**Kick-off: wooden hydraulic forklift kit**

Science teachers want a model that pupils build themselves and then use to see how a liquid carries force. We will offer a wooden hydraulic forklift kit: a small truck, pushed by hand across a desk, that picks up a crate, lifts it and sets it down again. We plan 2,000 kits a year.

**What it must do**
- Carry 20 g in its crate, and raise the crate at least 35 mm from the desk.
- Show force traded against travel: the forks move at least twice as far as the hand, with the working parts in sight.
- Need no more than 10 N at the hand, and stay up when the hand lets go.
- Not tip over, fully loaded, on a desk that slopes 5 degrees nose down.
- Take up to 1.5 N of loose coins, so that pupils can try a counterweight.

**What it must survive**
- A 50 N thumb on the lift control.
- A 50 N hand leaning on the cab roof.
- A 20 N rearward knock on the mast.

**Limits**
- Built, with its crate on and its control anywhere in its travel, it fits a storage box 380 mm long, 130 mm wide and 250 mm high inside.
- Finished mass is below 350 g.
- It is used indoors, on dry desks. A spill must wipe up with a cloth and harm nobody.
- Children of 8 and over build it without glue, using at most one small screwdriver. EN 71-1 applies.
- Works cost is at most 12 euros a kit, packing included.

Processes and suppliers are open. Please come back with a layout, the loads worked through, and a plain list of whatever is still unproven.

# The design

## What the desk and the child ask for

The payload is tiny; the hands are not. Crate, load and carriage weigh about 0.75 N, while a thumb, a leaning hand and a knock bring 20 to 50 N. So the lift is designed against friction, and the rest against handling.

The worst wheel load comes from 50 N on the roof's front corner. The front axle takes 0.94 of it and the nearer wheel 0.87 of that, 41 N, or 42 N with the truck's own weight. The wheel's middle is 6.2 mm outside the rail's, so a 3 mm axle sees 42 × 6.2 / 2.65 = 98 MPa. 304 stainless yields at about 200 MPa, so it carries that.

## Where the hand works

The cylinders are bought plastic syringes. They are clear and cheap, and the cost aim leaves no room for bored cylinders. Water fills them, since it wipes up.

| Choice | Taken | Alternative, and why it loses |
|---|---|---|
| Control position | On the rear box, lengthwise | Behind the tail at deck level: 104.5 + 171 + 71.5 + 49 = 396 mm, over the 380 mm limit |
| Lift direction | Nozzle up; pulling the control raises the forks | Nozzle down, pushing up: the moving frame, 14 mm clear inside, would have to pass the barrel's 22 mm flange and its cradle |
| Control size | 10 ml, 15.9 mm bore | 3 ml: ratio 1, no trade to show. 20 ml, about 19 mm bore: ratio 4.3 and 11 N at the hand |
| Lift size | 3 ml, 9.2 mm bore | – |

The ratio is (15.9/9.2)² = 3.0, so 14.6 mm of hand travel gives 43.7 mm of lift.

Lifting by suction has a ceiling. At 95 kPa the 66.5 mm² piston pulls 6.3 N, or 5.3 N after about 1 N of seal friction. The lift needs far less.

## Guides that do not eat the lift

The load hangs ahead of the lift axis and puts about 32 N mm on the guides. Two upright sliders run in slots in both mast sides, on tongues 37 mm long. Waxed, at a friction of 0.2, they take 2 × 0.2 × 32/37 = 0.35 N. The lift then needs 1.1 N.

At the hand that is (1.1 + 1) × 3.0 + 2 = 8.3 N, allowing 2 N for the control's seal. Worn dry, at 0.5, it becomes 9.8 N. That is why the sliders are waxed.

The slots are 3.5 mm wide for 3 mm sheet. Play is set elsewhere: the seat and yoke hold the sliders 14.0 mm apart, astride a 13.7 mm land. They also trap the plunger's thumb disc, so the carriage is driven both ways. The disc enters through a notch in the rear slider.

The slot ends stop the descent. The carriage face meets the mast cover at the top.

## Forks under a crate

At the lower stop the forks stand 1.8 mm over the desk and the platform's top 13.3 mm. The crate's floor is 14 mm up on its feet, so 0.7 mm remains. The platform is 48 mm wide between crate sides 50 mm apart, and its nose tapers to find the way in.

## Staying on four wheels

The crate's middle is 99 mm ahead of the front axle, so tipping limits the payload. The heavy control and box sit towards the rear axle, 112 mm behind the front one. A drawer in the box takes coins. Above its tray it has about 48 × 24 × 34 mm = 39 cm³, enough for 1.5 N: two stacks of fifteen 20-cent euro coins weigh 172 g. The tray lies in closed slots of the drawer's ends, so the coins' weight bears on board and does not rely on a press fit.

## Joining sheet without glue

- **Hooks and rubber bands** hold panels that go on from outside: deck, roof, lid, covers and cradles. Sixteen bands replace dozens of screws.
- **Pressed tabs** have crush nibs, 0.24 mm tight in all, for crate, drawer and carriage.
- **Eight M3 screws** draw mast, box and cab down to the deck. Their nuts sit in four wooden keys, each tying a cab side to the mast or box side next to it.

A 20 N knock at the cover's top, 143 mm over the deck, levers about the brace's end: 20 × 143 / 32.5 = 88 N, or 44 N on each of two mast screws. Fingertip tightening gives about 85 N, so the joint stays closed when freshly tightened; how much is left once the board has crept must be measured. The nuts bear on only 6.9 mm² of board, so harder tightening would crush it.

## One sheet, no tooling

| Pieces | Material | Process |
|---|---|---|
| 58 panels, 35 shapes | 3 mm MDF | Laser cut; two sliders waxed |
| 2 axles | Stainless steel 304, 3 mm | Straightened, cut, chamfered |
| 4 collars | TPU tube | Sawn, pressed on |
| Syringes, PVC tube, bands, screws, nuts | – | Bought |

Cost decides here. Dies for 35 outlines at, say, 150 euros each would add 2.60 euros to every first-year kit, a fifth of the aim. Routing leaves round inside corners where square tabs must seat. Birch plywood costs several times as much as MDF. Laser cutting asks for flat parts and one thickness, with fixed slots 0.25 mm over the sheet.

Wheels turn on plain axles with 0.3 mm play. Collars stretched over the axle set the float.

## The water line

One soft 3 × 5 mm tube, 270 mm long, runs from the control nozzle through the windscreen and over the mast to the lift nozzle. It does not move in use. Nothing is electric.

A 50 N thumb with the forks down makes 50/198.6 = 0.25 MPa, which pushes a tube end off with 0.25 × 16 = 4 N. Grip after creep is estimated at 8 N.

## Building round a closed circuit

1. Join rails, cross members and deck, then fit the rear box with its lid and saddles.
2. Fill, bleed and close the circuit at a sink, and wipe it dry, because MDF swells.
3. Build the mast round the lift syringe, then carriage and cover.
4. Pass the control syringe through the cab's windscreen, and tie cab and mast with the front keys.
5. Lower both onto the deck and fit the front screws, then the rear keys and screws, then the control cap.
6. Add wheels, drawer and crate.

The control syringe comes free by taking off one band and its cap. Taking out the lift syringe means dismantling the mast.

## Check against the brief

| Target | Verdict |
|---|---|
| 380 × 130 × 250 mm | Met: 318 × 115 × 222 mm; 345 mm long if the control is dragged out to its ring |
| Below 350 g | To be tested: 300 g estimated from panel areas |
| Crate raised 35 mm | Met: 43 mm |
| Forks travel twice the hand | Met: 3.0 times; the control syringe is in view, and the lift syringe shows through the mast's lattice |
| 10 N at the hand with 20 g | To be tested: 8.3 N waxed, 9.8 N dry, on estimated seal friction |
| Stays up | To be tested: about 1 N of lift seal friction against 0.75 N |
| 5 degree slope | To be tested: it tips at about 12 degrees by estimate, but with no brake it rolls unless held |
| 1.5 N of coins | Met: tray stress 1.5 × 51.5/8 / 35.6 = 0.3 MPa, against about 23 MPa for MDF; the drawer's ends stand on its floor, and the floor lies on the deck |
| 50 N thumb | To be tested: tube grip after creep |
| 50 N on roof | To be tested: roof at 9 MPa of the same 23, but the windscreen slot leaves two 2.9 mm webs in each front pillar, whose bending is still to be worked out |
| 20 N on mast | To be tested: screws hold by calculation when freshly tightened; their grip after creep and the lattice are unproven |
| Built by children of 8, no glue, one screwdriver | Met for glue and tools; to be tested whether a child of 8 can seat the pressed tabs, at about 45 N each by estimate |
| Harmless spill | Met: water wipes up and harms nobody, though it swells bare MDF if left |
| EN 71-1 | To be tested: edges, points and small parts, with a warning for under-3s on the pack |
| 12 euros | Not costed; untooled panels, MDF, bands and bought syringes serve it, but quotes for parts, laser time and packing are needed |

Weak spots still open: pulling to lift is less obvious than pushing; the truck has no brake, so the other hand must hold it, and the buyer must be asked whether that will do or a wheel chock is to be added; the fork clearances are small enough for a warped sheet to spoil, so the sheet needs a flatness limit; and crush nibs grip less after each rebuild, so trials must show how many they stand.

design.py (build123d, millimetres) builds the pieces and their assembly, and ends with product, the parts list, where each made piece names the folder of its shop programs. Its other words: bodies: what moves as one, the first standing still; joins: how the copies of a body hold; joints: a tree, each at 0 in the pose drawn; holds_by: the pair that keeps a setting, or hand, or load; lifts_off: kept on by its weight, or free to be pulled out; flexible: thin and springy; stops: copies that meet at the end of a range; couples: gears, screws, belts and cables; followers: pushed along until they touch; rolls: how it runs on the floor; cables: drawn only; order: each copy with the way it comes from, and how far; show: about six seconds of the product at work; comes_out: pulls right out; along: threaded on before the wire is fixed; tube: a soft hose that may be pinched shut; limbs: a latch, tab or flap that bends as part of its piece; carries: the load of its use; yearly: how many are made in a year; spec: the ratings, loads, sizes and flows of such a product; drives: what moves each axis; tools: tool points with their payload. Part 1 of 2:

FILE: design.py
"""Hydraulic forklift kit: laser-cut MDF, rubber bands, two syringes and a tube.

The forks point to -x; x = 0 is the mast's rear edge. Every panel is drawn flat on XY, in two of the
product's coordinates or about its own middle, and is placed by lengthwise(), crosswise() or level().
"""
from math import cos, radians, sin, tan

from build123d import *


SIDES = (-1, 1)

# Sheet, tabs and hooks
T = 3
PLAY = 0.25  # of a tab in its slot
TAB_LEAD = 0.5  # chamfer at a tab's tip
# A pressed tab has a nib on each edge, which crushes in its slot and spares the web. It is 0.24 tight in all, and still
# 0.04 tight if tab and slot are both cut 0.1 the wrong way; a thumb's 45 N seats it
NIB_L, NIB_FOOT, NIB_CRUSH = 0.6, 2, 0.12
NIB_H = PLAY / 2 + NIB_CRUSH
RUN = 0.5  # between panels that slide
TAB, LONG_TAB = 10, 19
HOOK_OUT, HOOK_NOTCH, HOOK_R = 3, 2, 1
BAND_W, BAND_T = 1.3, 1.1

# Wheels and axles
WHEEL_D, AXLE_D, AXLE_L, AXLE_CHAMFER, AXLE_PLAY = 37, 3, 102, 0.4, 0.3
AXLE_X, AXLE_Z = (28, 140), WHEEL_D / 2
SPOKES, WHEEL_SLOT_R, WHEEL_SLOT_W, WHEEL_SLOT_ARC = 4, 9.2, 4.4, 53
WHEEL_EYE, WHEEL_EYE_R = ((10.4, 0), (13.5, 2.1), (13.5, -2.1)), 0.8
WHEEL_TURN = ((-3, -22), (25, 7))
WASHER_D, END_FLOAT = 19, 0.2  # the float is set by sliding the collars
COLLAR_D, COLLAR_L, COLLAR_BORE = 8, 6.5, 2.6  # soft, and stretched 15 % over the axle

# Chassis
RAIL_L, RAIL_Y, RAIL_Z, RAIL_R = 168, 35.5, 18, 5
CROSS_X, CROSS_HOOK_Z, CROSS_R = (6, RAIL_L - 6), 32, 4
DECK_Z, DECK_W, DECK_OVER, DECK_R = 46, 85, 3, 7
DECK_TOP = DECK_Z + T
DECK_HOOK_X = (49, 138)
INNER_Y = 17  # mast sides and box sides stand in line

# Cab
CAB_Y, CAB_FRONT, CAB_REAR, CAB_TOP = 24, 1, 145, 153.5
CAB_KNEE_Z, PILLAR_ANGLE, CAB_BACK_X, CAB_SHOULDER_Z, TAIL_ANGLE = 88.5, 26, 79, 132, 31
CAB_R, CAB_TOP_R = 8, 5
PILLAR_W, DOOR_FRONT, DOOR_REAR, SILL_Z, STEP_X, STEP_Z = 9, 21.5, 70, 59.5, 38.5, 67.5
CAB_WINDOW = ((129, 89), (127.5, 84), (89, 84), (79.5, 93.5), (79.5, 114.5), (83, 116.5))
CAB_TAB_X = (66, 125)
ROOF_X, ROOF_L, ROOF_W, ROOF_R = 56, 43, 62, 5
SCREEN_Z, SCREEN_UP, SCREEN_DOWN, SCREEN_BAR, SCREEN_R = 120.5, 27, 23, 4.5, 5
PILLAR_SLOPE = tan(radians(PILLAR_ANGLE))
PILLAR_RUN = PILLAR_W / cos(radians(PILLAR_ANGLE))
SCREEN_X = CAB_FRONT + (SCREEN_Z - CAB_KNEE_Z) * PILLAR_SLOPE + PILLAR_RUN / 2

# Keys carry steel nuts into T-slots; screws from under the deck draw the upright panels down
KEY_X, KEY_Z, T_SLOT_TOP = (28.5, 102.5), 52.5, 59.5
KEY_SHOULDER_W, KEY_SHOULDER_L, KEY_STEP_L, KEY_GRIP_D, KEY_GRIP_AT = 15, 2.5, 4, 8, 6.5
KEY_BLADE_L = 14  # on through the mast side or box side, with a second nut
KEY_LEAD, KEY_LEAD_L = 0.75, 2  # the blade's tip tapers, to find the second slot
SCREW_D, SCREW_L, SCREW_CLEAR, SCREW_CHAMFER = 3, 10, 3.4, 0.35  # ISO 7045 M3 x 10
T_SLOT_W = 3.2  # leaves 6.9 mm2 under the nut: the screws are done up with the fingertips, 0.05 N m for 85 N and 12 MPa
NUT_AF, NUT_H = 5.5, 1.8  # DIN 562 M3, square: its corners reach 0.8 or more past the walls of its pocket, so it cannot turn
NUT_PLAY, KEY_NIB_L, KEY_NIB_FOOT, NUT_CRUSH = 0.1, 0.2, 1.2, 0.2  # two slim nibs keep it in the key, down to 5.2 across flats
SCREW_HEAD_D, SCREW_HEAD_H, RECESS_L, RECESS_W, RECESS_DEPTH = 5.6, 2.4, 3, 0.7, 1.5

# Rear box and its ballast drawer
BOX_Y, BOX_FRONT, BOX_REAR, BOX_TOP, BOX_R = INNER_Y, 65.5, 167.5, 96, 3
BOX_TAB_X, BOX_WALL_X, BOX_WALL_Z = (80, 148), 111, 70
LID_FRONT, LID_W, LID_HOOK_X = 91, 43, (100, 156)
LID_TOP = BOX_TOP + T
DRAWER_FRONT = BOX_WALL_X + T / 2  # the drawer takes coins as a counterweight
DRAWER_REAR, DRAWER_TOP = 171, BOX_TOP - RUN
DRAWER_Y = BOX_Y - T - RUN
DRAWER_END_IN, DRAWER_TAB_Z = 3.5, 73
DRAWER_END_TOP = 92  # clears the saddles' hooks
DRAWER_END_X = (DRAWER_FRONT + DRAWER_END_IN, DRAWER_REAR - DRAWER_END_IN)
PULL_D, PULL_OUT = 13, 8
TRAY_Z = DECK_TOP + 2 * T  # the coins lie on a tray in closed slots of the ends, so that nothing hangs on the floor's tabs
# Two springy arms of the drawer's floor click into the box sides with 1 N each: about 4 N pushes the drawer in,
# it takes 4 N or more to pull it out, and full of coins it weighs 1.7 N
CATCH_L, CATCH_W, CATCH_SLIT, CATCH_BEND = 33, 2.3, 1.3, 2
CATCH_DEPTH, CATCH_CREST, CATCH_LEAD, CATCH_RAMP = 0.8, 1, 30, 55  # the gentle flank leads in, the steep one holds
CATCH_X, CATCH_ROOT, DRAWER_HALF = DRAWER_FRONT + T, DRAWER_FRONT + CATCH_L, DRAWER_Y + T / 2
CATCH_EDGE = CATCH_X + (CATCH_CREST + PLAY) / 2 + CATCH_DEPTH / tan(radians(CATCH_RAMP))  # the notch ends just behind the steep flank

# Syringes: nozzles are Luer slip cones, ISO 80369-7 (4 mm at the tip, 6 %)
LUER_D, LUER_TAPER, LUER_L, LUER_BORE = 4, 0.06, 9, 2
FLANGE_T, BARREL_CONE, DISC_T, RIB_T, PISTON_L, PISTON_SQUEEZE, PISTON_GAP = 1.8, 2, 1.5, 1, 5, 0.2, 0.2
TICK_W, TICK_DEPTH, TICK_FROM, TICK_ARC, LONG_TICK_ARC, LONG_TICK_EVERY = 0.3, 0.15, 50, 25, 45, 5
RING_AT, RING_L, RING_H = 2, 2, 0.4  # the ring in a barrel's mouth stops the plunger from being pulled out
BUTTON_NECK, BUTTON_BARB, BUTTON_L = 3.5, 0.8, 3  # the piston is snapped over this button
# Two sizes: a 10 ml syringe under the hand and a slim 3 ml one in the mast.
# outside, bore, length from the flange's back, flange length and width, rod, its neck, thumb disc, plunger length, ticks, their pitch
CONTROL = dict(d=17.5, bore=15.9, length=71.5, ears=32, wide=21, rod=14, neck=10, disc=18, plunger=86, ticks=60, step=1)
LIFT = dict(d=10.7, bore=9.2, length=63, ears=22, wide=13, rod=8.2, neck=5.8, disc=12.5, plunger=77.5, ticks=30, step=1.5)
RATIO = (CONTROL["bore"] / LIFT["bore"]) ** 2  # 3 mm of lift for each mm of the control plunger
NECK_L = 14
CONTROL_FLANGE_X, CONTROL_Z, CONTROL_DISC_X = 164.5, 110.5, 213
LIFT_X, LIFT_FLANGE_Z = -13.5, 117.5

# Cradles: three saddles and a cap round each barrel
SADDLE_PITCH, SADDLE_PLAY, SADDLE_ARM = 12, 0.3, 5.5
PRONG_W, PRONG_NOTCH = 3.5, 1.2
CONTROL_CRADLE_X, LIFT_CRADLE_Z = 144, 138
CONTROL_SADDLE_X = [CONTROL_CRADLE_X + k * SADDLE_PITCH for k in (-1, 0, 1)]
LIFT_SADDLE_Z = [LIFT_CRADLE_Z + k * SADDLE_PITCH for k in (-1, 0, 1)]
CAP_L, CAP_PAST_FLANGE, CAP_R, CONTROL_CAP_W, LIFT_CAP_W = 46, 5.5, 3, 33, 29
EAR_SLOT_W, CONTROL_EAR_SLOT, LIFT_EAR_SLOT = 2.2, 18, 13
CONTROL_CAP_Z = CONTROL_Z + CONTROL["d"] / 2
LIFT_CAP_X = LIFT_X - LIFT["d"] / 2 - T / 2
LIFT_CAP_BOTTOM, LIFT_CAP_TOP = 110, 158  # its lower edge hangs below the mast cover

# Mast
MAST_Y, MAST_DEPTH, MAST_BOTTOM, MAST_TOP, MAST_R, MAST_FOOT_R = INNER_Y, 33, 21.5, 197, 5, 2
MAST_X, MAST_IN = -MAST_DEPTH / 2, MAST_Y - T / 2
GUIDE_PITCH, GUIDE_W, GUIDE_BOTTOM, GUIDE_TOP = 17.2, T + RUN, 29.5, 114
GUIDE_X = (MAST_X - GUIDE_PITCH / 2, MAST_X + GUIDE_PITCH / 2)
FOOT_Z, FOOT_L, FOOT_TAB, FOOT_R = 24, 31, 24, 4
BRACE_TOP, BRACE_UNDER, BRACE_ANGLE, BRACE_END, BRACE_R = 105.5, 98, 35, 61, 5
BRACE_POST, BRACE_BAR_Z, BRACE_WINDOW_R, BOSS_W, BOSS_Z = 1.7, 56.5, 2, 17, 65
MAST_TAB_X = (12, 48)
BACK_X, BACK_HOOK_Z = -4.5, (133.5, 180)
BACK_BOTTOM, BACK_TOP = 111, 190
COVER_W, COVER_BOTTOM, COVER_TOP, COVER_R, COVER_HOOK_Z = 47, 112.5, 192, 3, (124, 180.5)
LATTICE_W, LATTICE_BOTTOM, LATTICE_Z, LATTICE_TOP, LATTICE_PITCH, LATTICE_CELLS = 14.6, 132.5, 156.3, 180.7, 16.3, 3
DIAMOND_W, DIAMOND_H, LATTICE_R = 14.8, 9.6, 1

# Carriage
CHEEK_Y, CHEEK_REAR, CHEEK_FRONT, CHEEK_TOP, CHEEK_R = MAST_Y + T + RUN, -4.5, -MAST_DEPTH - RUN, 108.5, 6
FORK_Z, FORK_TOP, FORK_TIP = 43.5, 52, -104
FORK_H = FORK_TOP - FORK_Z
SLIDER_HOOK_Z, SLIDER_TOP, SLIDER_R = (77.5, 96.5), 107.5, 2
SLIDER_HALF = MAST_IN - RUN
SLIDER_RELIEF = 1.5  # between a slider's top and its tongue
GUIDE_PLAY = 0.3  # of the two sliders together, astride the land between the mast's slots
SLIDER_X = [MAST_X + side * (GUIDE_PITCH - GUIDE_W + GUIDE_PLAY + T) / 2 for side in SIDES]
# At the lower stop the forks stand this far over the table. The play of axles and hooks takes 0.4 of it and the carriage's
# nod 0.8 at the tips: they pass 0.5 or more over the table, and 1.1 under a crate that stands on it
FORK_CLEAR = 1.8
LIFT_DOWN = FORK_Z - FORK_CLEAR
TONGUE_BOTTOM, TONGUE_TOP = GUIDE_BOTTOM + LIFT_DOWN, CHEEK_TOP  # 37 mm of guide, all that the cheek hides
SEAT_Z, SEAT_TAB_Y, SEAT_TAB = 93, 5.25, 5
DISC_PLAY, YOKE_TAB_Y, YOKE_TAB, YOKE_GAP, DISC_NOTCH = 0.25, 11.5, 4, 6.4, 13.5
DISC_Z = SEAT_Z + T
YOKE_Z = DISC_Z + DISC_T + DISC_PLAY
FACE_W, FACE_WAIST, FACE_TOP, FACE_EAR_H, FACE_NOTCH_W, FACE_NOTCH_H, FACE_R = 49, 40, 110.5, 20, 28.5, 5, 3
FACE_Z, FACE_HOOK_PITCH = (FORK_TOP + FACE_TOP) / 2, 39  # the lower half mirrors the upper
FACE_HOOK_Z = (FACE_Z - FACE_HOOK_PITCH / 2, FACE_Z + FACE_HOOK_PITCH / 2)
FRET_ANGLE, FRET_SLOT_L, FRET_SLOT_W, FRET_APEX, FRET_HIGH, FRET_WIDE, FRET_R = 53, 18.5, 2.4, 5.7, 18, 13.5, 1.2
PLATFORM_FRONT, PLATFORM_REAR = -101.5, -40
FORK_TAB_X, PLATFORM_WEB, PLATFORM_TAPER = (-82, -54), 2, 12  # the taper steers it in between the crate's feet
LIFT_RANGE = (-LIFT_DOWN, COVER_BOTTOM - FACE_TOP)

# Crate
CRATE_X, CRATE_L, CRATE_Y, CRATE_BOTTOM, CRATE_TOP, CRATE_R = -71, 61, 26.5, 41, 85.5, 2
CRATE_FLOOR_Z = FORK_TOP + T
CRATE_GAP_L, CRATE_GAP_Z, CRATE_END_AT, CRATE_TAB_Z, CRATE_TAB_AT, CRATE_EAR = 24, 52, 27, 70.5, 15, 3

# Tube
TUBE_D, TUBE_BORE, CUFF_D, CUFF_GRIP, WATER_D = 5, 3, 5.8, 0.05, 1.8
NOZZLE_OUT = BARREL_CONE + LUER_L
TUBE_START = (CONTROL_FLANGE_X - CONTROL["length"] - NOZZLE_OUT, 0, CONTROL_Z)
TUBE_END = (LIFT_X, 0, LIFT_FLANGE_Z + LIFT["length"] + NOZZLE_OUT)
TUBE_BENDS = (((65, 0, CONTROL_Z), 47), ((26, -3, 124), 30), ((12, -50, 160), 65), ((-1, -69, 192), 41),
              ((-24, -44, 222), 25), ((-19, -16, 217), 22), ((LIFT_X, 0, 199), 15))  # corner and bend radius


def lengthwise(y):
    """Stands a panel drawn in x and z along the truck, its middle at y."""
    return Location(Plane.XZ.offset(-y - T / 2))


def crosswise(x):
    """Stands a panel drawn in y and z across the truck, its middle at x."""
    return Location(Plane.YZ.offset(x - T / 2))


def level(z):
    """Lays a panel drawn in x and y with its underside at z."""
    return Location((0, 0, z))


def outline(*corners):
    """A polygon of corners (u, v), or (u, v, radius) where they are rounded."""
    points = [c[:2] for c in corners]
    area = sum(a[0] * b[1] - a[1] * b[0] for a, b in zip(points, points[1:] + points[:1]))
    with BuildSketch(mode=Mode.PRIVATE) as shape:
        Polygon(*(points if area > 0 else points[::-1]), align=None)
        for u, v, radius in (c for c in corners if len(c) == 3 and c[2]):
            fillet(shape.vertices().sort_by_distance((u, v, 0))[0], radius)
    return shape.sketch


def panel(u0, u1, v0, v1, radius=0):
    return outline((u0, v0, radius), (u1, v0, radius), (u1, v1, radius), (u0, v1, radius))


def add_hooks(roots, angle, length=TAB, notch=HOOK_NOTCH, notched=SIDES):
    """Tabs that pass through a panel and take a rubber band in notches behind their heads; angle 0 points to +v."""
    half = length / 2
    with BuildSketch(mode=Mode.PRIVATE) as hook:
        add(outline((-half, 0), (half, 0), (half, T + HOOK_OUT, HOOK_R), (-half, T + HOOK_OUT, HOOK_R)))
        with Locations(*[(side * half, T + BAND_W / 2) for side in notched]):
            Rectangle(2 * notch, BAND_W, mode=Mode.SUBTRACT)
    with Locations(*[Location(root, angle) for root in roots]):
        add(hook.sketch)


def add_tabs(roots, angle, length=TAB, pressed=False):
    """Tabs one sheet deep; angle 0 points to +v. The nibs of a pressed tab slope up from its tip."""
    half = length / 2
    nib = [(half, (T - NIB_FOOT) / 2), (half + NIB_H, (T - NIB_L) / 2), (half + NIB_H, (T + NIB_L) / 2)]
    edge = [(half, 0), *(nib if pressed else []), (half, T - TAB_LEAD), (half - TAB_LEAD, T)]
    tab = outline(*edge, *[(-u, v) for u, v in reversed(edge)])
    with Locations(*[Location(root, angle) for root in roots]):
        add(tab)


def add_slim_nibs(roots, angle, height):
    """Nibs that crush at about half the force of a tab's; angle 0 points to +v."""
    nib = outline((-KEY_NIB_FOOT / 2, 0), (KEY_NIB_FOOT / 2, 0), (KEY_NIB_L / 2, height), (-KEY_NIB_L / 2, height))
    with Locations(*[Location(root, angle) for root in roots]):
        add(nib)


def cut_slots(centres, angle, length=TAB):
    """Slots for tabs; angle 0 lies along u."""
    with Locations(*centres):
        Rectangle(length + PLAY, T + PLAY, rotation=angle, mode=Mode.SUBTRACT)


def cut_t_slots(xs):
    """The screw stands in the upright slot; the key's nut bears on the floor of the cross slot."""
    for x in xs:
        add(panel(x - T_SLOT_W / 2, x + T_SLOT_W / 2, DECK_TOP, T_SLOT_TOP), mode=Mode.SUBTRACT)
        add(panel(x - (TAB + PLAY) / 2, x + (TAB + PLAY) / 2, KEY_Z, KEY_Z + T + PLAY), mode=Mode.SUBTRACT)


# Chassis

def make_side_rail():
    with BuildPart() as rail:
        with BuildSketch():
            add(panel(0, RAIL_L, RAIL_Z, DECK_Z, RAIL_R))
            with Locations(*[(x, AXLE_Z) for x in AXLE_X]):
                Circle(WASHER_D / 2)
                Circle((AXLE_D + AXLE_PLAY) / 2, mode=Mode.SUBTRACT)
            add_hooks([(x, DECK_Z) for x in DECK_HOOK_X], 0, LONG_TAB)
            cut_slots([(x, CROSS_HOOK_Z) for x in CROSS_X], 90)
        extrude(amount=T)
    return rail.part


def make_cross_member():
    half = RAIL_Y - T / 2
    with BuildPart() as member:
        with BuildSketch():
            add(panel(-half, half, RAIL_Z, DECK_Z, CROSS_R))
            for side in SIDES:
                add_hooks([(side * half, CROSS_HOOK_Z)], -90 * side)
        extrude(amount=T)
    return member.part


def make_deck():
    with BuildPart() as deck:
        with BuildSketch():
            add(panel(-DECK_OVER, RAIL_L + DECK_OVER, -DECK_W / 2, DECK_W / 2, DECK_R))
            for side in SIDES:
                cut_slots([(x, side * RAIL_Y) for x in DECK_HOOK_X], 0, LONG_TAB)
                cut_slots([(x, side * CAB_Y) for x in CAB_TAB_X], 0, LONG_TAB)
                cut_slots([(x, side * BOX_Y) for x in BOX_TAB_X], 0, LONG_TAB)
                cut_slots([(x, side * MAST_Y) for x in MAST_TAB_X], 0)
                cut_slots([(-DECK_OVER, side * MAST_Y)], 0, 2 * DECK_OVER)
                with Locations(*[(x, side * y) for x in KEY_X for y in (CAB_Y, INNER_Y)]):
                    Circle(SCREW_CLEAR / 2, mode=Mode.SUBTRACT)
        extrude(amount=T)
    return deck.part


def make_wheel():
    eye = outline(*[(*corner, WHEEL_EYE_R) for corner in WHEEL_EYE])
    with BuildPart() as wheel:
        with BuildSketch():
            Circle(WHEEL_D / 2)
            Circle((AXLE_D + AXLE_PLAY) / 2, mode=Mode.SUBTRACT)
            with BuildLine(mode=Mode.PRIVATE) as arc:
                CenterArc((0, 0), WHEEL_SLOT_R, 180 / SPOKES - WHEEL_SLOT_ARC / 2, WHEEL_SLOT_ARC)
            with PolarLocations(0, SPOKES):
                SlotArc(arc.edge(), WHEEL_SLOT_W, mode=Mode.SUBTRACT)
                add(eye, mode=Mode.SUBTRACT)
        extrude(amount=T)
    return wheel.part


def make_wheel_washer():
    with BuildPart() as washer:
        with BuildSketch():
            Circle(WASHER_D / 2)
            Circle((AXLE_D + AXLE_PLAY) / 2, mode=Mode.SUBTRACT)
        extrude(amount=T)
    return washer.part


def make_axle():
    with BuildPart() as axle:
        Cylinder(AXLE_D / 2, AXLE_L)
        chamfer(axle.edges().filter_by(GeomType.CIRCLE), AXLE_CHAMFER)
    return axle.part


def make_collar():
    with BuildPart() as collar:
        Cylinder(COLLAR_D / 2, COLLAR_L)
        Hole(COLLAR_BORE / 2)
    return collar.part


# Cab

def make_cab_side():
    def pillar_x(z):
        return CAB_FRONT + (z - CAB_KNEE_Z) * PILLAR_SLOPE

    tail_z = CAB_SHOULDER_Z - (CAB_REAR - CAB_BACK_X) * tan(radians(TAIL_ANGLE))
    door_top = CAB_TOP - PILLAR_W
    door_knee = CAB_KNEE_Z + (DOOR_FRONT - PILLAR_RUN - CAB_FRONT) / PILLAR_SLOPE
    with BuildPart() as side:
        with BuildSketch():
            add(outline((CAB_FRONT, DECK_TOP, CAB_R), (CAB_REAR, DECK_TOP), (CAB_REAR, tail_z, CAB_R), (CAB_BACK_X, CAB_SHOULDER_Z),
                        (CAB_BACK_X, CAB_TOP, CAB_TOP_R), (pillar_x(CAB_TOP), CAB_TOP, CAB_TOP_R), (CAB_FRONT, CAB_KNEE_Z, CAB_R)))
            add(outline((DOOR_REAR, SILL_Z), (DOOR_REAR, door_top), (pillar_x(door_top) + PILLAR_RUN, door_top), (DOOR_FRONT, door_knee),
                        (DOOR_FRONT, STEP_Z), (STEP_X, STEP_Z, CAB_TOP_R), (STEP_X, SILL_Z)), mode=Mode.SUBTRACT)
            add(outline(*CAB_WINDOW), mode=Mode.SUBTRACT)
            add_hooks([(ROOF_X, CAB_TOP)], 0, LONG_TAB)
            add_tabs([(x, DECK_TOP) for x in CAB_TAB_X], 180, LONG_TAB)
            cut_slots([(SCREEN_X, SCREEN_Z)], 90 - PILLAR_ANGLE, LONG_TAB)
            cut_t_slots(KEY_X)
        extrude(amount=T)
    return side.part


def make_windscreen():
    half = CAB_Y - T / 2
    with BuildPart() as screen:
        with BuildSketch():
            add(panel(-half, half, -SCREEN_DOWN, SCREEN_UP))
            add(panel(SCREEN_BAR - half, half - SCREEN_BAR, SCREEN_BAR - SCREEN_DOWN, SCREEN_UP - SCREEN_BAR, SCREEN_R), mode=Mode.SUBTRACT)
            for side in SIDES:
                add_tabs([(side * half, 0)], -90 * side, LONG_TAB)
        extrude(amount=T)
    return screen.part


def make_roof():
    with BuildPart() as roof:
        with BuildSketch():
            RectangleRounded(ROOF_L, ROOF_W, ROOF_R)
            cut_slots([(0, side * CAB_Y) for side in SIDES], 0, LONG_TAB)
        extrude(amount=T)
    return roof.part


def make_key():
    """The outer nut's pocket is the origin; the grip points to +v. Nibs hold the nuts in the key, and the key in the cab side."""
    face, pocket, nuts = T / 2, NUT_AF + NUT_PLAY, (0, INNER_Y - CAB_Y)
    tip = face - KEY_BLADE_L
    edge = [(TAB / 2 - KEY_LEAD, tip), (TAB / 2, tip + KEY_LEAD_L), (TAB / 2, face + KEY_STEP_L, HOOK_R)]
    with BuildPart() as key:
        with BuildSketch():
            add(outline(*edge, *[(-u, *rest) for u, *rest in reversed(edge)]))
            add(outline((-KEY_SHOULDER_W / 2, face), (KEY_SHOULDER_W / 2, face),
                        (KEY_SHOULDER_W / 2, face + KEY_SHOULDER_L, HOOK_R), (-KEY_SHOULDER_W / 2, face + KEY_SHOULDER_L, HOOK_R)))
            with Locations((0, face + KEY_GRIP_AT)):
                Circle(KEY_GRIP_D / 2)
            with Locations(*[(0, v) for v in nuts]):
                Rectangle(pocket, pocket, mode=Mode.SUBTRACT)
            for side in SIDES:
                add_slim_nibs([(side * pocket / 2, v) for v in nuts], 90 * side, NUT_PLAY / 2 + NUT_CRUSH)
                add_slim_nibs([(side * TAB / 2, 0)], -90 * side, NIB_H)
        extrude(amount=T)
    return key.part


def make_screw():
    with BuildPart() as screw:
        Cylinder(SCREW_HEAD_D / 2, SCREW_HEAD_H, align=(Align.CENTER, Align.CENTER, Align.MIN))
        fillet(screw.edges().sort_by(Axis.Z)[-1], SCREW_HEAD_H / 2)
        Cylinder(SCREW_D / 2, SCREW_L, align=(Align.CENTER, Align.CENTER, Align.MAX))
        chamfer(screw.edges().sort_by(Axis.Z)[0], SCREW_CHAMFER)
        with BuildSketch(Plane.XY.offset(SCREW_HEAD_H)):
            Rectangle(RECESS_L, RECESS_W)
            Rectangle(RECESS_W, RECESS_L)
        extrude(amount=-RECESS_DEPTH, mode=Mode.SUBTRACT)
    return screw.part


def make_nut():
    with BuildPart() as nut:
        with BuildSketch():
            Rectangle(NUT_AF, NUT_AF)
            Circle(SCREW_D / 2, mode=Mode.SUBTRACT)
        extrude(amount=NUT_H)
    return nut.part


# Rear box and ballast drawer

def make_box_side():
    with BuildPart() as side:
        with BuildSketch():
            add(outline((BOX_FRONT, DECK_TOP), (BOX_REAR, DECK_TOP, BOX_R), (BOX_REAR, BOX_TOP), (BOX_FRONT, BOX_TOP, BOX_R)))
            add_hooks([(x, BOX_TOP) for x in LID_HOOK_X], 0)
            add_tabs([(x, DECK_TOP) for x in BOX_TAB_X], 180, LONG_TAB, pressed=True)
            cut_slots([(BOX_WALL_X, BOX_WALL_Z)], 90, LONG_TAB)
            cut_t_slots(KEY_X[1:])
            add(panel(DRAWER_FRONT, CATCH_EDGE, DECK_TOP, DECK_TOP + T + RUN), mode=Mode.SUBTRACT)
        extrude(amount=T)
    return side.part


def make_box_wall():
    half = BOX_Y - T / 2
    with BuildPart() as wall:
        with BuildSketch():
            add(panel(-half, half, DECK_TOP, BOX_TOP))
            for side in SIDES:
                add_tabs([(side * half, BOX_WALL_Z)], -90 * side, LONG_TAB)
        extrude(amount=T)
    return wall.part


def make_box_lid():
    with BuildPart() as lid:
        with BuildSketch():
            add(panel(LID_FRONT, BOX_REAR, -LID_W / 2, LID_W / 2, BOX_R))
            cut_slots([(x, side * BOX_Y) for x in LID_HOOK_X for side in SIDES], 0)
            cut_slots([(x, 0) for x in CONTROL_SADDLE_X], 90)
            with Locations((CONTROL_FLANGE_X - FLANGE_T / 2, 0)):
                Rectangle(EAR_SLOT_W, CONTROL_EAR_SLOT, mode=Mode.SUBTRACT)
        extrude(amount=T)
    return lid.part


def make_drawer_side():
    with BuildPart() as side:
        with BuildSketch():
            add(panel(DRAWER_FRONT, DRAWER_REAR, DECK_TOP + T, DRAWER_TOP))
            cut_slots([(x, DRAWER_TAB_Z) for x in DRAWER_END_X], 90, LONG_TAB)
        extrude(amount=T)
    return side.part


def make_drawer_end():
    half = DRAWER_Y - T / 2
    with BuildPart() as end:
        with BuildSketch():
            add(panel(-half, half, DECK_TOP + T, DRAWER_END_TOP))
            add_tabs([(0, DECK_TOP + T)], 180, pressed=True)
            for side in SIDES:
                add_tabs([(side * half, DRAWER_TAB_Z)], -90 * side, LONG_TAB, pressed=True)
            cut_slots([(0, DRAWER_TAB_Z)], 90, PULL_D)
            cut_slots([(0, TRAY_Z + T / 2)], 0)
        extrude(amount=T)
    return end.part


def make_drawer_tray():
    front, rear, half = DRAWER_END_X[0] + T / 2, DRAWER_END_X[1] - T / 2, DRAWER_Y - (T + PLAY) / 2
    with BuildPart() as tray:
        with BuildSketch():
            add(panel(front, rear, -half, half))
            add_tabs([(front, 0)], 90, pressed=True)
            add_tabs([(rear, 0)], -90, pressed=True)
        extrude(amount=T)
    return tray.part


def make_drawer_floor():
    """The drawer slides on it, and its two arms are the catches."""
    rise, crest = RUN + CATCH_DEPTH, CATCH_CREST / 2
    toe, heel = (crest + rise / tan(radians(flank)) for flank in (CATCH_LEAD, CATCH_RAMP))
    with BuildPart() as floor:
        with BuildSketch():
            add(panel(DRAWER_FRONT, DRAWER_REAR, 0, DRAWER_HALF))
            add(outline((CATCH_X - toe, DRAWER_HALF), (CATCH_X - crest, DRAWER_HALF + rise), (CATCH_X + crest, DRAWER_HALF + rise), (CATCH_X + heel, DRAWER_HALF)))
            with Locations((DRAWER_FRONT, DRAWER_HALF - CATCH_W - CATCH_SLIT / 2)):
                SlotOverall(2 * CATCH_L, CATCH_SLIT, mode=Mode.SUBTRACT)
            mirror(about=Plane.XZ)
            cut_slots([(x, 0) for x in DRAWER_END_X], 90)
        extrude(amount=T)
    return floor.part


def make_drawer_pull():
    """Pushed through the drawer's end from inside, where its shoulders take the pull."""
    with BuildPart() as pull:
        with BuildSketch():
            add(panel(0, PULL_OUT - PULL_D / 2, -PULL_D / 2, PULL_D / 2))
            add_tabs([(-T, 0)], -90, PULL_D, pressed=True)
            with Locations((PULL_OUT - PULL_D / 2, 0)):
                Circle(PULL_D / 2)
            add_tabs([(-T, 0)], 90, LONG_TAB)
        extrude(amount=T)
    return pull.part


# Cradles

def prong_y(syringe):
    return (syringe["d"] + SADDLE_PLAY + PRONG_W) / 2


def saddle(syringe, height):
    """A U for a barrel whose axis lies at that height over the base plate; a hook below, two prongs for the cap above."""
    radius = (syringe["d"] + SADDLE_PLAY) / 2
    half, top = radius + SADDLE_ARM, height + syringe["d"] / 2
    with BuildSketch(mode=Mode.PRIVATE) as shape:
        add(outline((-half, 0), (half, 0), (half, top, HOOK_R), (-half, top, HOOK_R)))
        with Locations((0, top + SADDLE_PLAY / 2)):
            SlotOverall(2 * (top - height + radius), 2 * radius, rotation=90, mode=Mode.SUBTRACT)
        add_hooks([(0, 0)], 180)
        for side in SIDES:
            add_hooks([(side * prong_y(syringe), top)], 0, PRONG_W, PRONG_NOTCH, [side])
    return shape.sketch


def make_control_saddle():
    with BuildPart() as part:
        extrude(saddle(CONTROL, CONTROL_Z - LID_TOP), amount=T)
    return part.part


def make_lift_saddle():
    with BuildPart() as part:
        extrude(saddle(LIFT, BACK_X - T / 2 - LIFT_X), amount=T)
    return part.part


def make_control_cap():
    rear = CONTROL_FLANGE_X + CAP_PAST_FLANGE
    with BuildPart() as cap:
        with BuildSketch():
            add(panel(rear - CAP_L, rear, -CONTROL_CAP_W / 2, CONTROL_CAP_W / 2, CAP_R))
            cut_slots([(x, side * prong_y(CONTROL)) for x in CONTROL_SADDLE_X for side in SIDES], 90, PRONG_W)
            with Locations((CONTROL_FLANGE_X - FLANGE_T / 2, 0)):
                Rectangle(EAR_SLOT_W, CONTROL_EAR_SLOT + T, mode=Mode.SUBTRACT)
        extrude(amount=T)
    return cap.part


def make_lift_cap():
    with BuildPart() as cap:
        with BuildSketch():
            add(panel(-LIFT_CAP_W / 2, LIFT_CAP_W / 2, LIFT_CAP_BOTTOM, LIFT_CAP_TOP, CAP_R))
            cut_slots([(side * prong_y(LIFT), z) for z in LIFT_SADDLE_Z for side in SIDES], 0, PRONG_W)
            with Locations((0, LIFT_FLANGE_Z + FLANGE_T / 2)):
                Rectangle(LIFT_EAR_SLOT, EAR_SLOT_W, mode=Mode.SUBTRACT)
        extrude(amount=T)
    return cap.part


# Mast

def lattice():
    """Diamonds down the middle and half diamonds between them, cut off square at top and bottom."""
    w, h = DIAMOND_W / 2, DIAMOND_H / 2
    crossings = [LATTICE_Z + (k - (LATTICE_CELLS - 1) / 2) * LATTICE_PITCH for k in range(LATTICE_CELLS)]
    holes = []
    for z in crossings:
        for side in SIDES:
            edge = MAST_X + side * LATTICE_W / 2
            holes.append([(edge, z - h), (edge, z + h), (edge - side * w, z)])
    for z in (c + LATTICE_PITCH / 2 for c in crossings[:-1]):
        holes.append([(MAST_X - w, z), (MAST_X, z - h), (MAST_X + w, z), (MAST_X, z + h)])
    for way, z, base in ((-1, crossings[0], LATTICE_BOTTOM), (1, crossings[-1], LATTICE_TOP)):
        apex = z + way * (LATTICE_PITCH / 2 - h)
        half = abs(base - apex) * w / h
        holes.append([(MAST_X - half, base), (MAST_X + half, base), (MAST_X, apex)])
    return [outline(*[(*corner, LATTICE_R) for corner in hole]) for hole in holes]


def make_mast_side():
    slope = tan(radians(BRACE_ANGLE))
    boss = (KEY_X[0] - BOSS_W / 2, KEY_X[0] + BOSS_W / 2)
    with BuildPart() as side:
        with BuildSketch():
            add(outline((-MAST_DEPTH, MAST_BOTTOM, MAST_FOOT_R), (0, MAST_BOTTOM, MAST_FOOT_R), (0, DECK_TOP), (BRACE_END, DECK_TOP),
                        (BRACE_END, BRACE_TOP - slope * BRACE_END, BRACE_R), (0, BRACE_TOP, BRACE_R), (0, MAST_TOP, MAST_R), (-MAST_DEPTH, MAST_TOP, MAST_R)))
            add(outline((BRACE_POST, BRACE_BAR_Z), (boss[0], BRACE_BAR_Z), (boss[0], BOSS_Z, BRACE_WINDOW_R), (boss[1], BOSS_Z, BRACE_WINDOW_R), (boss[1], BRACE_BAR_Z),
                        ((BRACE_UNDER - BRACE_BAR_Z) / slope, BRACE_BAR_Z, BRACE_WINDOW_R), (BRACE_POST, BRACE_UNDER - slope * BRACE_POST, BRACE_WINDOW_R)), mode=Mode.SUBTRACT)
            for hole in lattice():
                add(hole, mode=Mode.SUBTRACT)
            for x in GUIDE_X:
                add(panel(x - GUIDE_W / 2, x + GUIDE_W / 2, GUIDE_BOTTOM, GUIDE_TOP), mode=Mode.SUBTRACT)
            add_hooks([(-MAST_DEPTH, z) for z in COVER_HOOK_Z], 90)
            add_tabs([(x, DECK_TOP) for x in MAST_TAB_X], 180, pressed=True)
            cut_slots([(BACK_X, z) for z in BACK_HOOK_Z], 90)
            cut_slots([(MAST_X, FOOT_Z + T / 2)], 0, FOOT_TAB)
            cut_t_slots(KEY_X[:1])
        extrude(amount=T)
    return side.part


def make_mast_back():
    with BuildPart() as back:
        with BuildSketch():
            add(panel(-MAST_IN, MAST_IN, BACK_BOTTOM, BACK_TOP, COVER_R))
            for side in SIDES:
                add_hooks([(side * MAST_IN, z) for z in BACK_HOOK_Z], -90 * side)
            cut_slots([(0, z) for z in LIFT_SADDLE_Z], 0)
            with Locations((0, LIFT_FLANGE_Z + FLANGE_T / 2)):
                Rectangle(LIFT_EAR_SLOT, EAR_SLOT_W, mode=Mode.SUBTRACT)
        extrude(amount=T)
    return back.part


def make_mast_foot():
    with BuildPart() as foot:
        with BuildSketch():
            RectangleRounded(FOOT_L, 2 * MAST_IN, FOOT_R)
            Rectangle(FOOT_TAB, 2 * MAST_IN)
            for side in SIDES:
                add_tabs([(0, side * MAST_IN)], 90 - 90 * side, FOOT_TAB, pressed=True)
        extrude(amount=T)
    return foot.part


def make_mast_cover():
    with BuildPart() as cover:
        with BuildSketch():
            add(panel(-COVER_W / 2, COVER_W / 2, COVER_BOTTOM, COVER_TOP, COVER_R))
            cut_slots([(side * MAST_Y, z) for z in COVER_HOOK_Z for side in SIDES], 90)
        extrude(amount=T)
    return cover.part


# Carriage

def slider():
    """Its waxed tongues run in the mast's slots, and their hooks carry the cheeks."""
    shoulder, crown, relief = CHEEK_Y - T / 2, SLIDER_HALF - SLIDER_RELIEF, SLIDER_TOP - T
    edge = [(shoulder, TONGUE_BOTTOM), (shoulder, TONGUE_TOP, HOOK_R), (SLIDER_HALF, TONGUE_TOP, HOOK_R), (SLIDER_HALF, relief), (crown, relief), (crown, SLIDER_TOP, SLIDER_R)]
    with BuildSketch(mode=Mode.PRIVATE) as shape:
        add(outline(*edge, *[(-u, *rest) for u, *rest in reversed(edge)]))
        for side in SIDES:
            add_hooks([(side * shoulder, z) for z in SLIDER_HOOK_Z], -90 * side)
            cut_slots([(side * SEAT_TAB_Y, SEAT_Z + T / 2)], 0, SEAT_TAB)
            cut_slots([(side * YOKE_TAB_Y, YOKE_Z + T / 2)], 0, YOKE_TAB)
    return shape.sketch


def make_front_slider():
    with BuildPart() as part:
        extrude(slider(), amount=T)
    return part.part


def make_rear_slider():
    """The thumb disc enters by the notch, after sliders, seat and yoke have been pressed together."""
    with BuildPart() as part:
        with BuildSketch():
            add(slider())
            add(panel(-DISC_NOTCH / 2, DISC_NOTCH / 2, DISC_Z, SLIDER_TOP), mode=Mode.SUBTRACT)
        extrude(amount=T)
    return part.part


def catch_plate(tab_y, tab):
    """Pressed into both sliders; its shoulders set the guide's play, whatever the kerf and the sheet's thickness."""
    front, rear = SLIDER_X[0] + T / 2, SLIDER_X[1] - T / 2
    with BuildSketch(mode=Mode.PRIVATE) as shape:
        add(panel(front, rear, -SLIDER_HALF, SLIDER_HALF))
        add_tabs([(front, side * tab_y) for side in SIDES], 90, tab, pressed=True)
        add_tabs([(rear, side * tab_y) for side in SIDES], -90, tab, pressed=True)
    return shape.sketch


def make_plunger_seat():
    """Under the thumb disc: the plunger pushes the carriage down by it."""
    with BuildPart() as seat:
        extrude(catch_plate(SEAT_TAB_Y, SEAT_TAB), amount=T)
    return seat.part


def make_plunger_yoke():
    """Over the thumb disc, forked round the rod: the carriage hangs by it."""
    with BuildPart() as yoke:
        with BuildSketch():
            add(catch_plate(YOKE_TAB_Y, YOKE_TAB))
            with Locations((SLIDER_X[1], 0)):
                SlotCenterToCenter(2 * (SLIDER_X[1] - LIFT_X), YOKE_GAP, mode=Mode.SUBTRACT)
        extrude(amount=T)
    return yoke.part


def make_fork_cheek():
    nose = FORK_TIP + FORK_H / 2
    with BuildPart() as cheek:
        with BuildSketch():
            add(outline((nose, FORK_Z), (CHEEK_REAR - FORK_H, FORK_Z), (CHEEK_REAR, FORK_TOP), (CHEEK_REAR, CHEEK_TOP, CHEEK_R),
                        (CHEEK_FRONT, CHEEK_TOP), (CHEEK_FRONT, FORK_TOP), (nose, FORK_TOP)))
            with Locations((nose, FORK_Z + FORK_H / 2)):
                Circle(FORK_H / 2)
            add_hooks([(CHEEK_FRONT, z) for z in FACE_HOOK_Z], 90)
            add_tabs([(x, FORK_TOP) for x in FORK_TAB_X], 0, pressed=True)
            cut_slots([(x, z) for x in GUIDE_X for z in SLIDER_HOOK_Z], 90)
        extrude(amount=T)
    return cheek.part


def make_carriage_face():
    high, slope = FACE_TOP - FACE_Z, tan(radians(FRET_ANGLE))
    spread, rise = (FRET_HIGH - FRET_APEX) / slope, (FRET_WIDE - FRET_APEX) * slope
    with BuildPart() as face:
        with BuildSketch():
            add(outline((0, 0), (FACE_WAIST / 2, 0), (FACE_WAIST / 2, high - FACE_EAR_H), (FACE_W / 2, high - FACE_EAR_H, FACE_R), (FACE_W / 2, high, FACE_R),
                        (FACE_NOTCH_W / 2, high, FACE_R), (FACE_NOTCH_W / 2, high - FACE_NOTCH_H), (0, high - FACE_NOTCH_H)))
            mirror(about=Plane.YZ)
            mirror(about=Plane.XZ)
            for side in SIDES:
                SlotOverall(FRET_SLOT_L, FRET_SLOT_W, rotation=side * FRET_ANGLE, mode=Mode.SUBTRACT)
                add(outline((0, side * FRET_APEX, FRET_R), (spread, side * FRET_HIGH, FRET_R), (-spread, side * FRET_HIGH, FRET_R)), mode=Mode.SUBTRACT)
                add(outline((side * FRET_APEX, 0, FRET_R), (side * FRET_WIDE, rise, FRET_R), (side * FRET_WIDE, -rise, FRET_R)), mode=Mode.SUBTRACT)
                cut_slots([(side * CHEEK_Y, z - FACE_Z) for z in FACE_HOOK_Z], 90)
        extrude(amount=T)
    return face.part


def make_fork_platform():
    nose = CHEEK_Y + T / 2
    half = nose + PLATFORM_WEB
    with BuildPart() as platform:
        with BuildSketch():
            add(outline((PLATFORM_FRONT, 0), (PLATFORM_FRONT, nose, HOOK_R), (PLATFORM_FRONT + PLATFORM_TAPER, half), (PLATFORM_REAR, half, HOOK_R), (PLATFORM_REAR, 0)))
            mirror(about=Plane.XZ)
            cut_slots([(x, side * CHEEK_Y) for x in FORK_TAB_X for side in SIDES], 0)
        extrude(amount=T)
    return platform.part


# Crate

def make_crate_side():
    half = CRATE_L / 2
    with BuildPart() as side:
        with BuildSketch():
            add(outline((0, CRATE_GAP_Z), (CRATE_GAP_L / 2, CRATE_GAP_Z), (CRATE_GAP_L / 2, CRATE_BOTTOM, CRATE_R), (half, CRATE_BOTTOM, CRATE_R), (half, CRATE_TOP), (0, CRATE_TOP)))
            add(panel(half - CRATE_EAR, half + CRATE_EAR, CRATE_TAB_Z - TAB / 2, CRATE_TAB_Z + TAB / 2, HOOK_R))
            cut_slots([(CRATE_END_AT, CRATE_TAB_Z)], 90)
            cut_slots([(CRATE_TAB_AT, CRATE_FLOOR_Z + T / 2)], 0)
            mirror(about=Plane.YZ)
        extrude(amount=T)
    return side.part


def make_crate_end():
    half = CRATE_Y - T / 2
    with BuildPart() as end:
        with BuildSketch():
            add(panel(-half, half, CRATE_FLOOR_Z + T, CRATE_TOP))
            for side in SIDES:
                add_tabs([(side * half, CRATE_TAB_Z)], -90 * side, pressed=True)
        extrude(amount=T)
    return end.part


def make_crate_floor():
    half = CRATE_Y - T / 2
    with BuildPart() as floor:
        with BuildSketch():
            Rectangle(2 * CRATE_END_AT + T, 2 * half)
            for side in SIDES:
                add_tabs([(end * CRATE_TAB_AT, side * half) for end in SIDES], 90 - 90 * side, pressed=True)
        extrude(amount=T)
    return floor.part


# Syringes and tube, bought

def luer_root():
    return LUER_D + LUER_TAPER * LUER_L

def make_barrel(s):
    """The flange's back is at z = 0, the nozzle points to +z, the ears lie along x."""
    zero, cone = s["length"] - (s["d"] - s["bore"]) / 2, s["length"] + BARREL_CONE
    with BuildPart() as barrel:
        with BuildSketch(Plane.XZ):
            add(outline((s["bore"] / 2, 0), (s["d"] / 2, 0), (s["d"] / 2, s["length"]), (luer_root() / 2, cone), (LUER_D / 2, cone + LUER_L),
                        (LUER_BORE / 2, cone + LUER_L), (LUER_BORE / 2, zero + BARREL_CONE), (s["bore"] / 2, zero)))
            add(outline((s["bore"] / 2, RING_AT), (s["bore"] / 2, RING_AT + RING_L), (s["bore"] / 2 - RING_H, RING_AT + RING_L - RING_H)))
        revolve(axis=Axis.Z)
        with BuildSketch():
            Ellipse(s["ears"] / 2, s["wide"] / 2)
            Circle(s["bore"] / 2, mode=Mode.SUBTRACT)
        extrude(amount=FLANGE_T)
        for every, arc in ((1, TICK_ARC), (LONG_TICK_EVERY, LONG_TICK_ARC)):
            with BuildSketch(Plane.XZ.rotated((0, 0, TICK_FROM))):
                with Locations(*[(s["d"] / 2, zero - tick * s["step"]) for tick in range(0, s["ticks"] + 1, every)]):
                    Rectangle(2 * TICK_DEPTH, TICK_W)
            revolve(axis=Axis.Z, revolution_arc=arc, mode=Mode.SUBTRACT)
    return barrel.part


def button(back):
    """Half section of the barbed button on a rod's end."""
    neck = BUTTON_NECK / 2
    return outline((0, back), (neck, back), (neck, back + BUTTON_L / 2), (neck + BUTTON_BARB, back + BUTTON_L / 2), (neck, back + BUTTON_L), (0, back + BUTTON_L))


def make_plunger(s):
    """The thumb disc's back is at z = 0; a rod of cross section carries the piston's backing disc."""
    head = s["plunger"] - PISTON_L
    rib = outline(*[(side * d / 2, z) for side in SIDES for d, z in ((s["neck"], 0), (s["neck"], NECK_L), (s["rod"], 2 * NECK_L), (s["rod"], head))[::side]])
    with BuildPart() as plunger:
        Cylinder(s["disc"] / 2, DISC_T, align=(Align.CENTER, Align.CENTER, Align.MIN))
        for plane in (Plane.XZ, Plane.YZ):
            with BuildSketch(plane):
                add(rib)
            extrude(amount=RIB_T / 2, both=True)
        with Locations((0, 0, head)):
            Cylinder(s["bore"] / 2 - PISTON_GAP, RIB_T, align=(Align.CENTER, Align.CENTER, Align.MAX))
        with BuildSketch(Plane.XZ):
            add(button(head))
        revolve(axis=Axis.Z)
    return plunger.part


def make_piston(s):
    """Rubber, with two lips that press on the bore; in the plunger's coordinates."""
    back, front = s["plunger"] - PISTON_L, s["plunger"]
    lip, waist = (s["bore"] + PISTON_SQUEEZE) / 2, s["bore"] / 2 - PISTON_GAP
    with BuildPart() as piston:
        with BuildSketch(Plane.XZ):
            add(outline((0, back), (lip, back), (lip, back + RIB_T), (waist, back + 2 * RIB_T), (waist, front - 2 * RIB_T), (lip, front - RIB_T), (lip, front), (0, front + BARREL_CONE / 2)))
            add(button(back), mode=Mode.SUBTRACT)
        revolve(axis=Axis.Z)
    return piston.part


def tube_way():
    """Place and heading at the start, crown and end of each bend, from the control nozzle to the lift nozzle."""
    corners = [Vector(p) for p in (TUBE_START, *(corner for corner, _ in TUBE_BENDS), TUBE_END)]
    bends = []
    for before, corner, after, (_, radius) in zip(corners, corners[1:], corners[2:], TUBE_BENDS):
        into, out = (corner - before).normalized(), (after - corner).normalized()
        half = radians(into.get_angle(out)) / 2
        reach = radius * tan(half)
        crown = corner + (out - into).normalized() * radius * (1 / cos(half) - 1)
        bends.append(((corner - into * reach, into), (crown, (into + out).normalized()), (corner + out * reach, out)))
    return bends


def make_tube():
    """Soft PVC, in the product's coordinates; its ends are stretched over the nozzles."""
    ends = (Plane(TUBE_START, z_dir=(1, 0, 0)), Plane(TUBE_END, z_dir=(0, 0, -1)))
    with BuildPart() as tube:
        with BuildLine() as way:
            last = TUBE_START
            for (start, _), (crown, _), (end, _) in tube_way():
                Line(last, start)
                ThreePointArc(start, crown, end)
                last = end
            Line(last, TUBE_END)
        with BuildSketch(ends[0]):
            Circle(TUBE_D / 2)
            Circle(TUBE_BORE / 2, mode=Mode.SUBTRACT)
        sweep(path=way.wire())
        for cuff in ends:
            with BuildSketch(Plane(cuff.origin, x_dir=cuff.x_dir, z_dir=-cuff.y_dir)):
                add(outline(((LUER_D - CUFF_GRIP) / 2, 0), (CUFF_D / 2, 0), (CUFF_D / 2, LUER_L), ((luer_root() - CUFF_GRIP) / 2, LUER_L)))
            revolve(axis=Axis(cuff.origin, cuff.z_dir))
    return tube.part


# Rubber bands, bought; each as it lies stretched round the necks of its hooks

def span(places, size):
    return max(places) - min(places) + size


def middle(places):
    return (max(places) + min(places)) / 2


def make_band(length, width):
    with BuildPart() as band:
        with BuildSketch():
            RectangleRounded(length + 2 * BAND_T, width + 2 * BAND_T, BAND_T)
            Rectangle(length, width, mode=Mode.SUBTRACT)
        extrude(amount=BAND_W / 2, both=True)
    return band.part


NECK, LONG_NECK, PRONG_NECK = TAB - 2 * HOOK_NOTCH, LONG_TAB - 2 * HOOK_NOTCH, PRONG_W - 2 * PRONG_NOTCH
SHORT_BAND, LONG_BAND = 25, 50  # flat lengths as sold
BANDS = {  # length and width inside as stretched, colour, size
    "Rail band": (span(CROSS_X, T), NECK, "green", LONG_BAND),
    "Deck band": (span(DECK_HOOK_X, LONG_NECK), T, "green", LONG_BAND),
    "Roof band": (LONG_NECK, 2 * CAB_Y + T, "pink", SHORT_BAND),
    "Lid band": (span(LID_HOOK_X, NECK), 2 * BOX_Y + T, "green", LONG_BAND),
    "Control saddle band": (span(CONTROL_SADDLE_X, T), NECK, "green", SHORT_BAND),
    "Control cap band": (span(CONTROL_SADDLE_X, T), 2 * prong_y(CONTROL) + PRONG_NECK, "green", SHORT_BAND),
    "Lift saddle band": (NECK, span(LIFT_SADDLE_Z, T), "green", SHORT_BAND),
    "Lift cap band": (2 * prong_y(LIFT) + PRONG_NECK, span(LIFT_SADDLE_Z, T), "green", SHORT_BAND),
    "Mast band": (T, span(BACK_HOOK_Z, NECK), "green", SHORT_BAND),
    "Cover band": (2 * MAST_Y + T, span(COVER_HOOK_Z, NECK), "green", LONG_BAND),
    "Cheek band": (span(SLIDER_X, T), span(SLIDER_HOOK_Z, NECK), "pink", SHORT_BAND),
    "Face band": (2 * CHEEK_Y + T, span(FACE_HOOK_Z, NECK), "pink", LONG_BAND),
}
ON_FACE = (T + BAND_W) / 2  # from a panel's middle to its band's
WASHER_Y = RAIL_Y + T + END_FLOAT
WHEEL_Y = WASHER_Y + T
COLLAR_Y = WHEEL_Y + (T + COLLAR_L) / 2
COVER_X, FACE_X = -MAST_DEPTH - T / 2, CHEEK_FRONT - T / 2

if __name__ == "__main__":
    rail, cross_member, wheel, washer, axle, collar = make_side_rail(), make_cross_member(), make_wheel(), make_wheel_washer(), make_axle(), make_collar()
    cab_side, key, screw, box_side, drawer_side, drawer_end = make_cab_side(), make_key(), make_screw(), make_box_side(), make_drawer_side(), make_drawer_end()
    control_saddle, lift_saddle, mast_side, cheek = make_control_saddle(), make_lift_saddle(), make_mast_side(), make_fork_cheek()
    crate_side, crate_end, nut = make_crate_side(), make_crate_end(), make_nut()
    band = {name: make_band(length, width) for name, (length, width, *_) in BANDS.items()}
    along, across, forward = Rot(90, 0, 0), Location(Plane.YZ), Rot(0, -90, 0)
    assembly = Compound(children=[
        level(DECK_Z) * make_deck(),  # Deck-1
        *[lengthwise(side * RAIL_Y) * rail for side in SIDES],  # Side rail
        *[crosswise(x) * cross_member for x in CROSS_X],  # Cross member
        *[Pos(x, 0, AXLE_Z) * along * axle for x in AXLE_X],  # Axle
        *[Pos(x, 0, AXLE_Z) * lengthwise(side * WASHER_Y) * washer for x in AXLE_X for side in SIDES],  # Wheel washer
        *[Pos(x, 0, AXLE_Z) * Rot(0, turn, 0) * lengthwise(side * WHEEL_Y) * wheel for x, turns in zip(AXLE_X, WHEEL_TURN) for side, turn in zip(SIDES, turns)],  # Wheel
        *[Pos(x, side * COLLAR_Y, AXLE_Z) * along * collar for x in AXLE_X for side in SIDES],  # Collar
        *[lengthwise(side * CAB_Y) * cab_side for side in SIDES],  # Cab side
        Pos(SCREEN_X, 0, SCREEN_Z) * Rot(0, PILLAR_ANGLE, 0) * crosswise(0) * make_windscreen(),  # Windscreen-1
        Pos(ROOF_X, 0, CAB_TOP) * make_roof(),  # Roof-1
        *[Pos(x, side * CAB_Y, KEY_Z) * Rot(0, 0, 90 - 90 * side) * key for x in KEY_X for side in SIDES],  # Key
        *[Pos(x, side * y, KEY_Z) * nut for y in (CAB_Y, INNER_Y) for x in KEY_X for side in SIDES],  # Nut
        *[Pos(x, side * y, DECK_Z) * Rot(180, 0, 0) * screw for y in (CAB_Y, INNER_Y) for x in KEY_X for side in SIDES],  # Screw
        *[lengthwise(side * BOX_Y) * box_side for side in SIDES],  # Box side
        crosswise(BOX_WALL_X) * make_box_wall(),  # Box wall-1
        level(BOX_TOP) * make_box_lid(),  # Box lid-1
        level(DECK_TOP) * make_drawer_floor(),  # Drawer floor-1
        *[lengthwise(side * DRAWER_Y) * drawer_side for side in SIDES],  # Drawer side
        *[crosswise(x) * drawer_end for x in DRAWER_END_X],  # Drawer end
        level(TRAY_Z) * make_drawer_tray(),  # Drawer tray-1
        Pos(DRAWER_END_X[1] + T / 2, 0, DRAWER_TAB_Z) * lengthwise(0) * make_drawer_pull(),  # Drawer pull-1
        *[Pos(0, 0, LID_TOP) * crosswise(x) * control_saddle for x in CONTROL_SADDLE_X],  # Control saddle
        level(CONTROL_CAP_Z) * make_control_cap(),  # Control cap-1
        Pos(CONTROL_FLANGE_X, 0, CONTROL_Z) * forward * make_barrel(CONTROL),  # Control barrel-1
        Pos(CONTROL_DISC_X, 0, CONTROL_Z) * forward * make_plunger(CONTROL),  # Control plunger-1
        Pos(CONTROL_DISC_X, 0, CONTROL_Z) * forward * make_piston(CONTROL),  # Control piston-1
        *[lengthwise(side * MAST_Y) * mast_side for side in SIDES],  # Mast side
        crosswise(BACK_X) * make_mast_back(),  # Mast back-1
        Pos(MAST_X, 0, FOOT_Z) * make_mast_foot(),  # Mast foot-1
        crosswise(COVER_X) * make_mast_cover(),  # Mast cover-1
        *[Pos(BACK_X - T / 2, 0, z - T / 2) * Rot(0, 0, 90) * lift_saddle for z in LIFT_SADDLE_Z],  # Lift saddle
        crosswise(LIFT_CAP_X) * make_lift_cap(),  # Lift cap-1
        Pos(LIFT_X, 0, LIFT_FLANGE_Z) * make_barrel(LIFT),  # Lift barrel-1
        Pos(LIFT_X, 0, DISC_Z) * make_plunger(LIFT),  # Lift plunger-1
        Pos(LIFT_X, 0, DISC_Z) * make_piston(LIFT),  # Lift piston-1
        crosswise(SLIDER_X[0]) * make_front_slider(),  # Front slider-1
        crosswise(SLIDER_X[1]) * make_rear_slider(),  # Rear slider-1
        level(SEAT_Z) * make_plunger_seat(),  # Plunger seat-1
        level(YOKE_Z) * make_plunger_yoke(),  # Plunger yoke-1
        *[lengthwise(side * CHEEK_Y) * cheek for side in SIDES],  # Fork cheek
        Pos(0, 0, FACE_Z) * crosswise(FACE_X) * make_carriage_face(),  # Carriage face-1
        level(FORK_TOP) * make_fork_platform(),  # Fork platform-1
        Pos(CRATE_X, 0, CRATE_FLOOR_Z) * make_crate_floor(),  # Crate floor-1
        *[Pos(CRATE_X, 0, 0) * lengthwise(side * CRATE_Y) * crate_side for side in SIDES],  # Crate side
        *[crosswise(CRATE_X + end * CRATE_END_AT) * crate_end for end in SIDES],  # Crate end
        Location() * make_tube(),  # Tube-1
        *[Pos(middle(CROSS_X), side * (RAIL_Y + ON_FACE), CROSS_HOOK_Z) * along * band["Rail band"] for side in SIDES],  # Rail band
        *[Pos(middle(DECK_HOOK_X), side * RAIL_Y, DECK_TOP + BAND_W / 2) * band["Deck band"] for side in SIDES],  # Deck band
        Pos(ROOF_X, 0, CAB_TOP + T + BAND_W / 2) * band["Roof band"],  # Roof band-1
        Pos(middle(LID_HOOK_X), 0, LID_TOP + BAND_W / 2) * band["Lid band"],  # Lid band-1
        Pos(middle(CONTROL_SADDLE_X), 0, BOX_TOP - BAND_W / 2) * band["Control saddle band"],  # Control saddle band-1
        Pos(middle(CONTROL_SADDLE_X), 0, CONTROL_CAP_Z + T + BAND_W / 2) * band["Control cap band"],  # Control cap band-1
        Pos(BACK_X + ON_FACE, 0, middle(LIFT_SADDLE_Z)) * across * band["Lift saddle band"],  # Lift saddle band-1
        Pos(LIFT_CAP_X - ON_FACE, 0, middle(LIFT_SADDLE_Z)) * across * band["Lift cap band"],  # Lift cap band-1
        *[Pos(BACK_X, side * (MAST_Y + ON_FACE), middle(BACK_HOOK_Z)) * along * band["Mast band"] for side in SIDES],  # Mast band
        Pos(COVER_X - ON_FACE, 0, middle(COVER_HOOK_Z)) * across * band["Cover band"],  # Cover band-1
        *[Pos(MAST_X, side * (CHEEK_Y + ON_FACE), middle(SLIDER_HOOK_Z)) * along * band["Cheek band"] for side in SIDES],  # Cheek band
        Pos(FACE_X - ON_FACE, 0, FACE_Z) * across * band["Face band"],  # Face band-1
    ])


def copies(name, *numbers):
    return [f"{name}-{n}" for n in numbers or (1,)]


def put(what, way=None, travel=0):
    step = {"put": [what] if isinstance(what, str) else what}
    return {**step, "from": way, "travel": travel} if way else step


def wind(*bands):
    # A band is a closed loop, stretched over the hooks' heads and let go into their notches
    return {"put": list(bands), "in_place": "wound"}


def both_sides(name, travel, first=1):
    return [put(f"{name}-{first}", LEFT, travel), put(f"{name}-{first + 1}", RIGHT, travel)]


UP, DOWN, LEFT, RIGHT, FRONT, REAR = [0, 0, 1], [0, 0, -1], [0, -1, 0], [0, 1, 0], [-1, 0, 0], [1, 0, 0]
PANELS = ("Deck", "Side rail", "Cross member", "Wheel", "Wheel washer", "Cab side", "Windscreen", "Roof", "Key", "Box side", "Box wall", "Box lid",
          "Drawer floor", "Drawer side", "Drawer end", "Drawer tray", "Drawer pull", "Control saddle", "Control cap", "Mast side", "Mast back", "Mast foot", "Mast cover",
          "Lift saddle", "Lift cap", "Front slider", "Rear slider", "Plunger seat", "Plunger yoke", "Fork cheek", "Carriage face", "Fork platform",
          "Crate floor", "Crate side", "Crate end")
WAXED = ("Front slider", "Rear slider")
COLOURS = {"green": "#a5e070 rubber", "pink": "#ff7590 rubber"}
CONTROL_SYRINGE, LIFT_SYRINGE = "syringe 10 ml, Luer slip", "syringe 3 ml, Luer slip"
CRATE = ["Crate floor-1", *copies("Crate side", 1, 2), *copies("Crate end", 1, 2)]
WHEELS = [(f"{end} {hand} wheel", f"Wheel-{2 * row + column + 1}", f"{end} axle", [AXLE_X[row], SIDES[column] * WHEEL_Y, AXLE_Z])
          for row, end in enumerate(("front", "rear")) for column, hand in enumerate(("left", "right"))]
CATCHES, CATCH_REACH = {"left catch": -1, "right catch": 1}, CATCH_W + CATCH_SLIT / 2
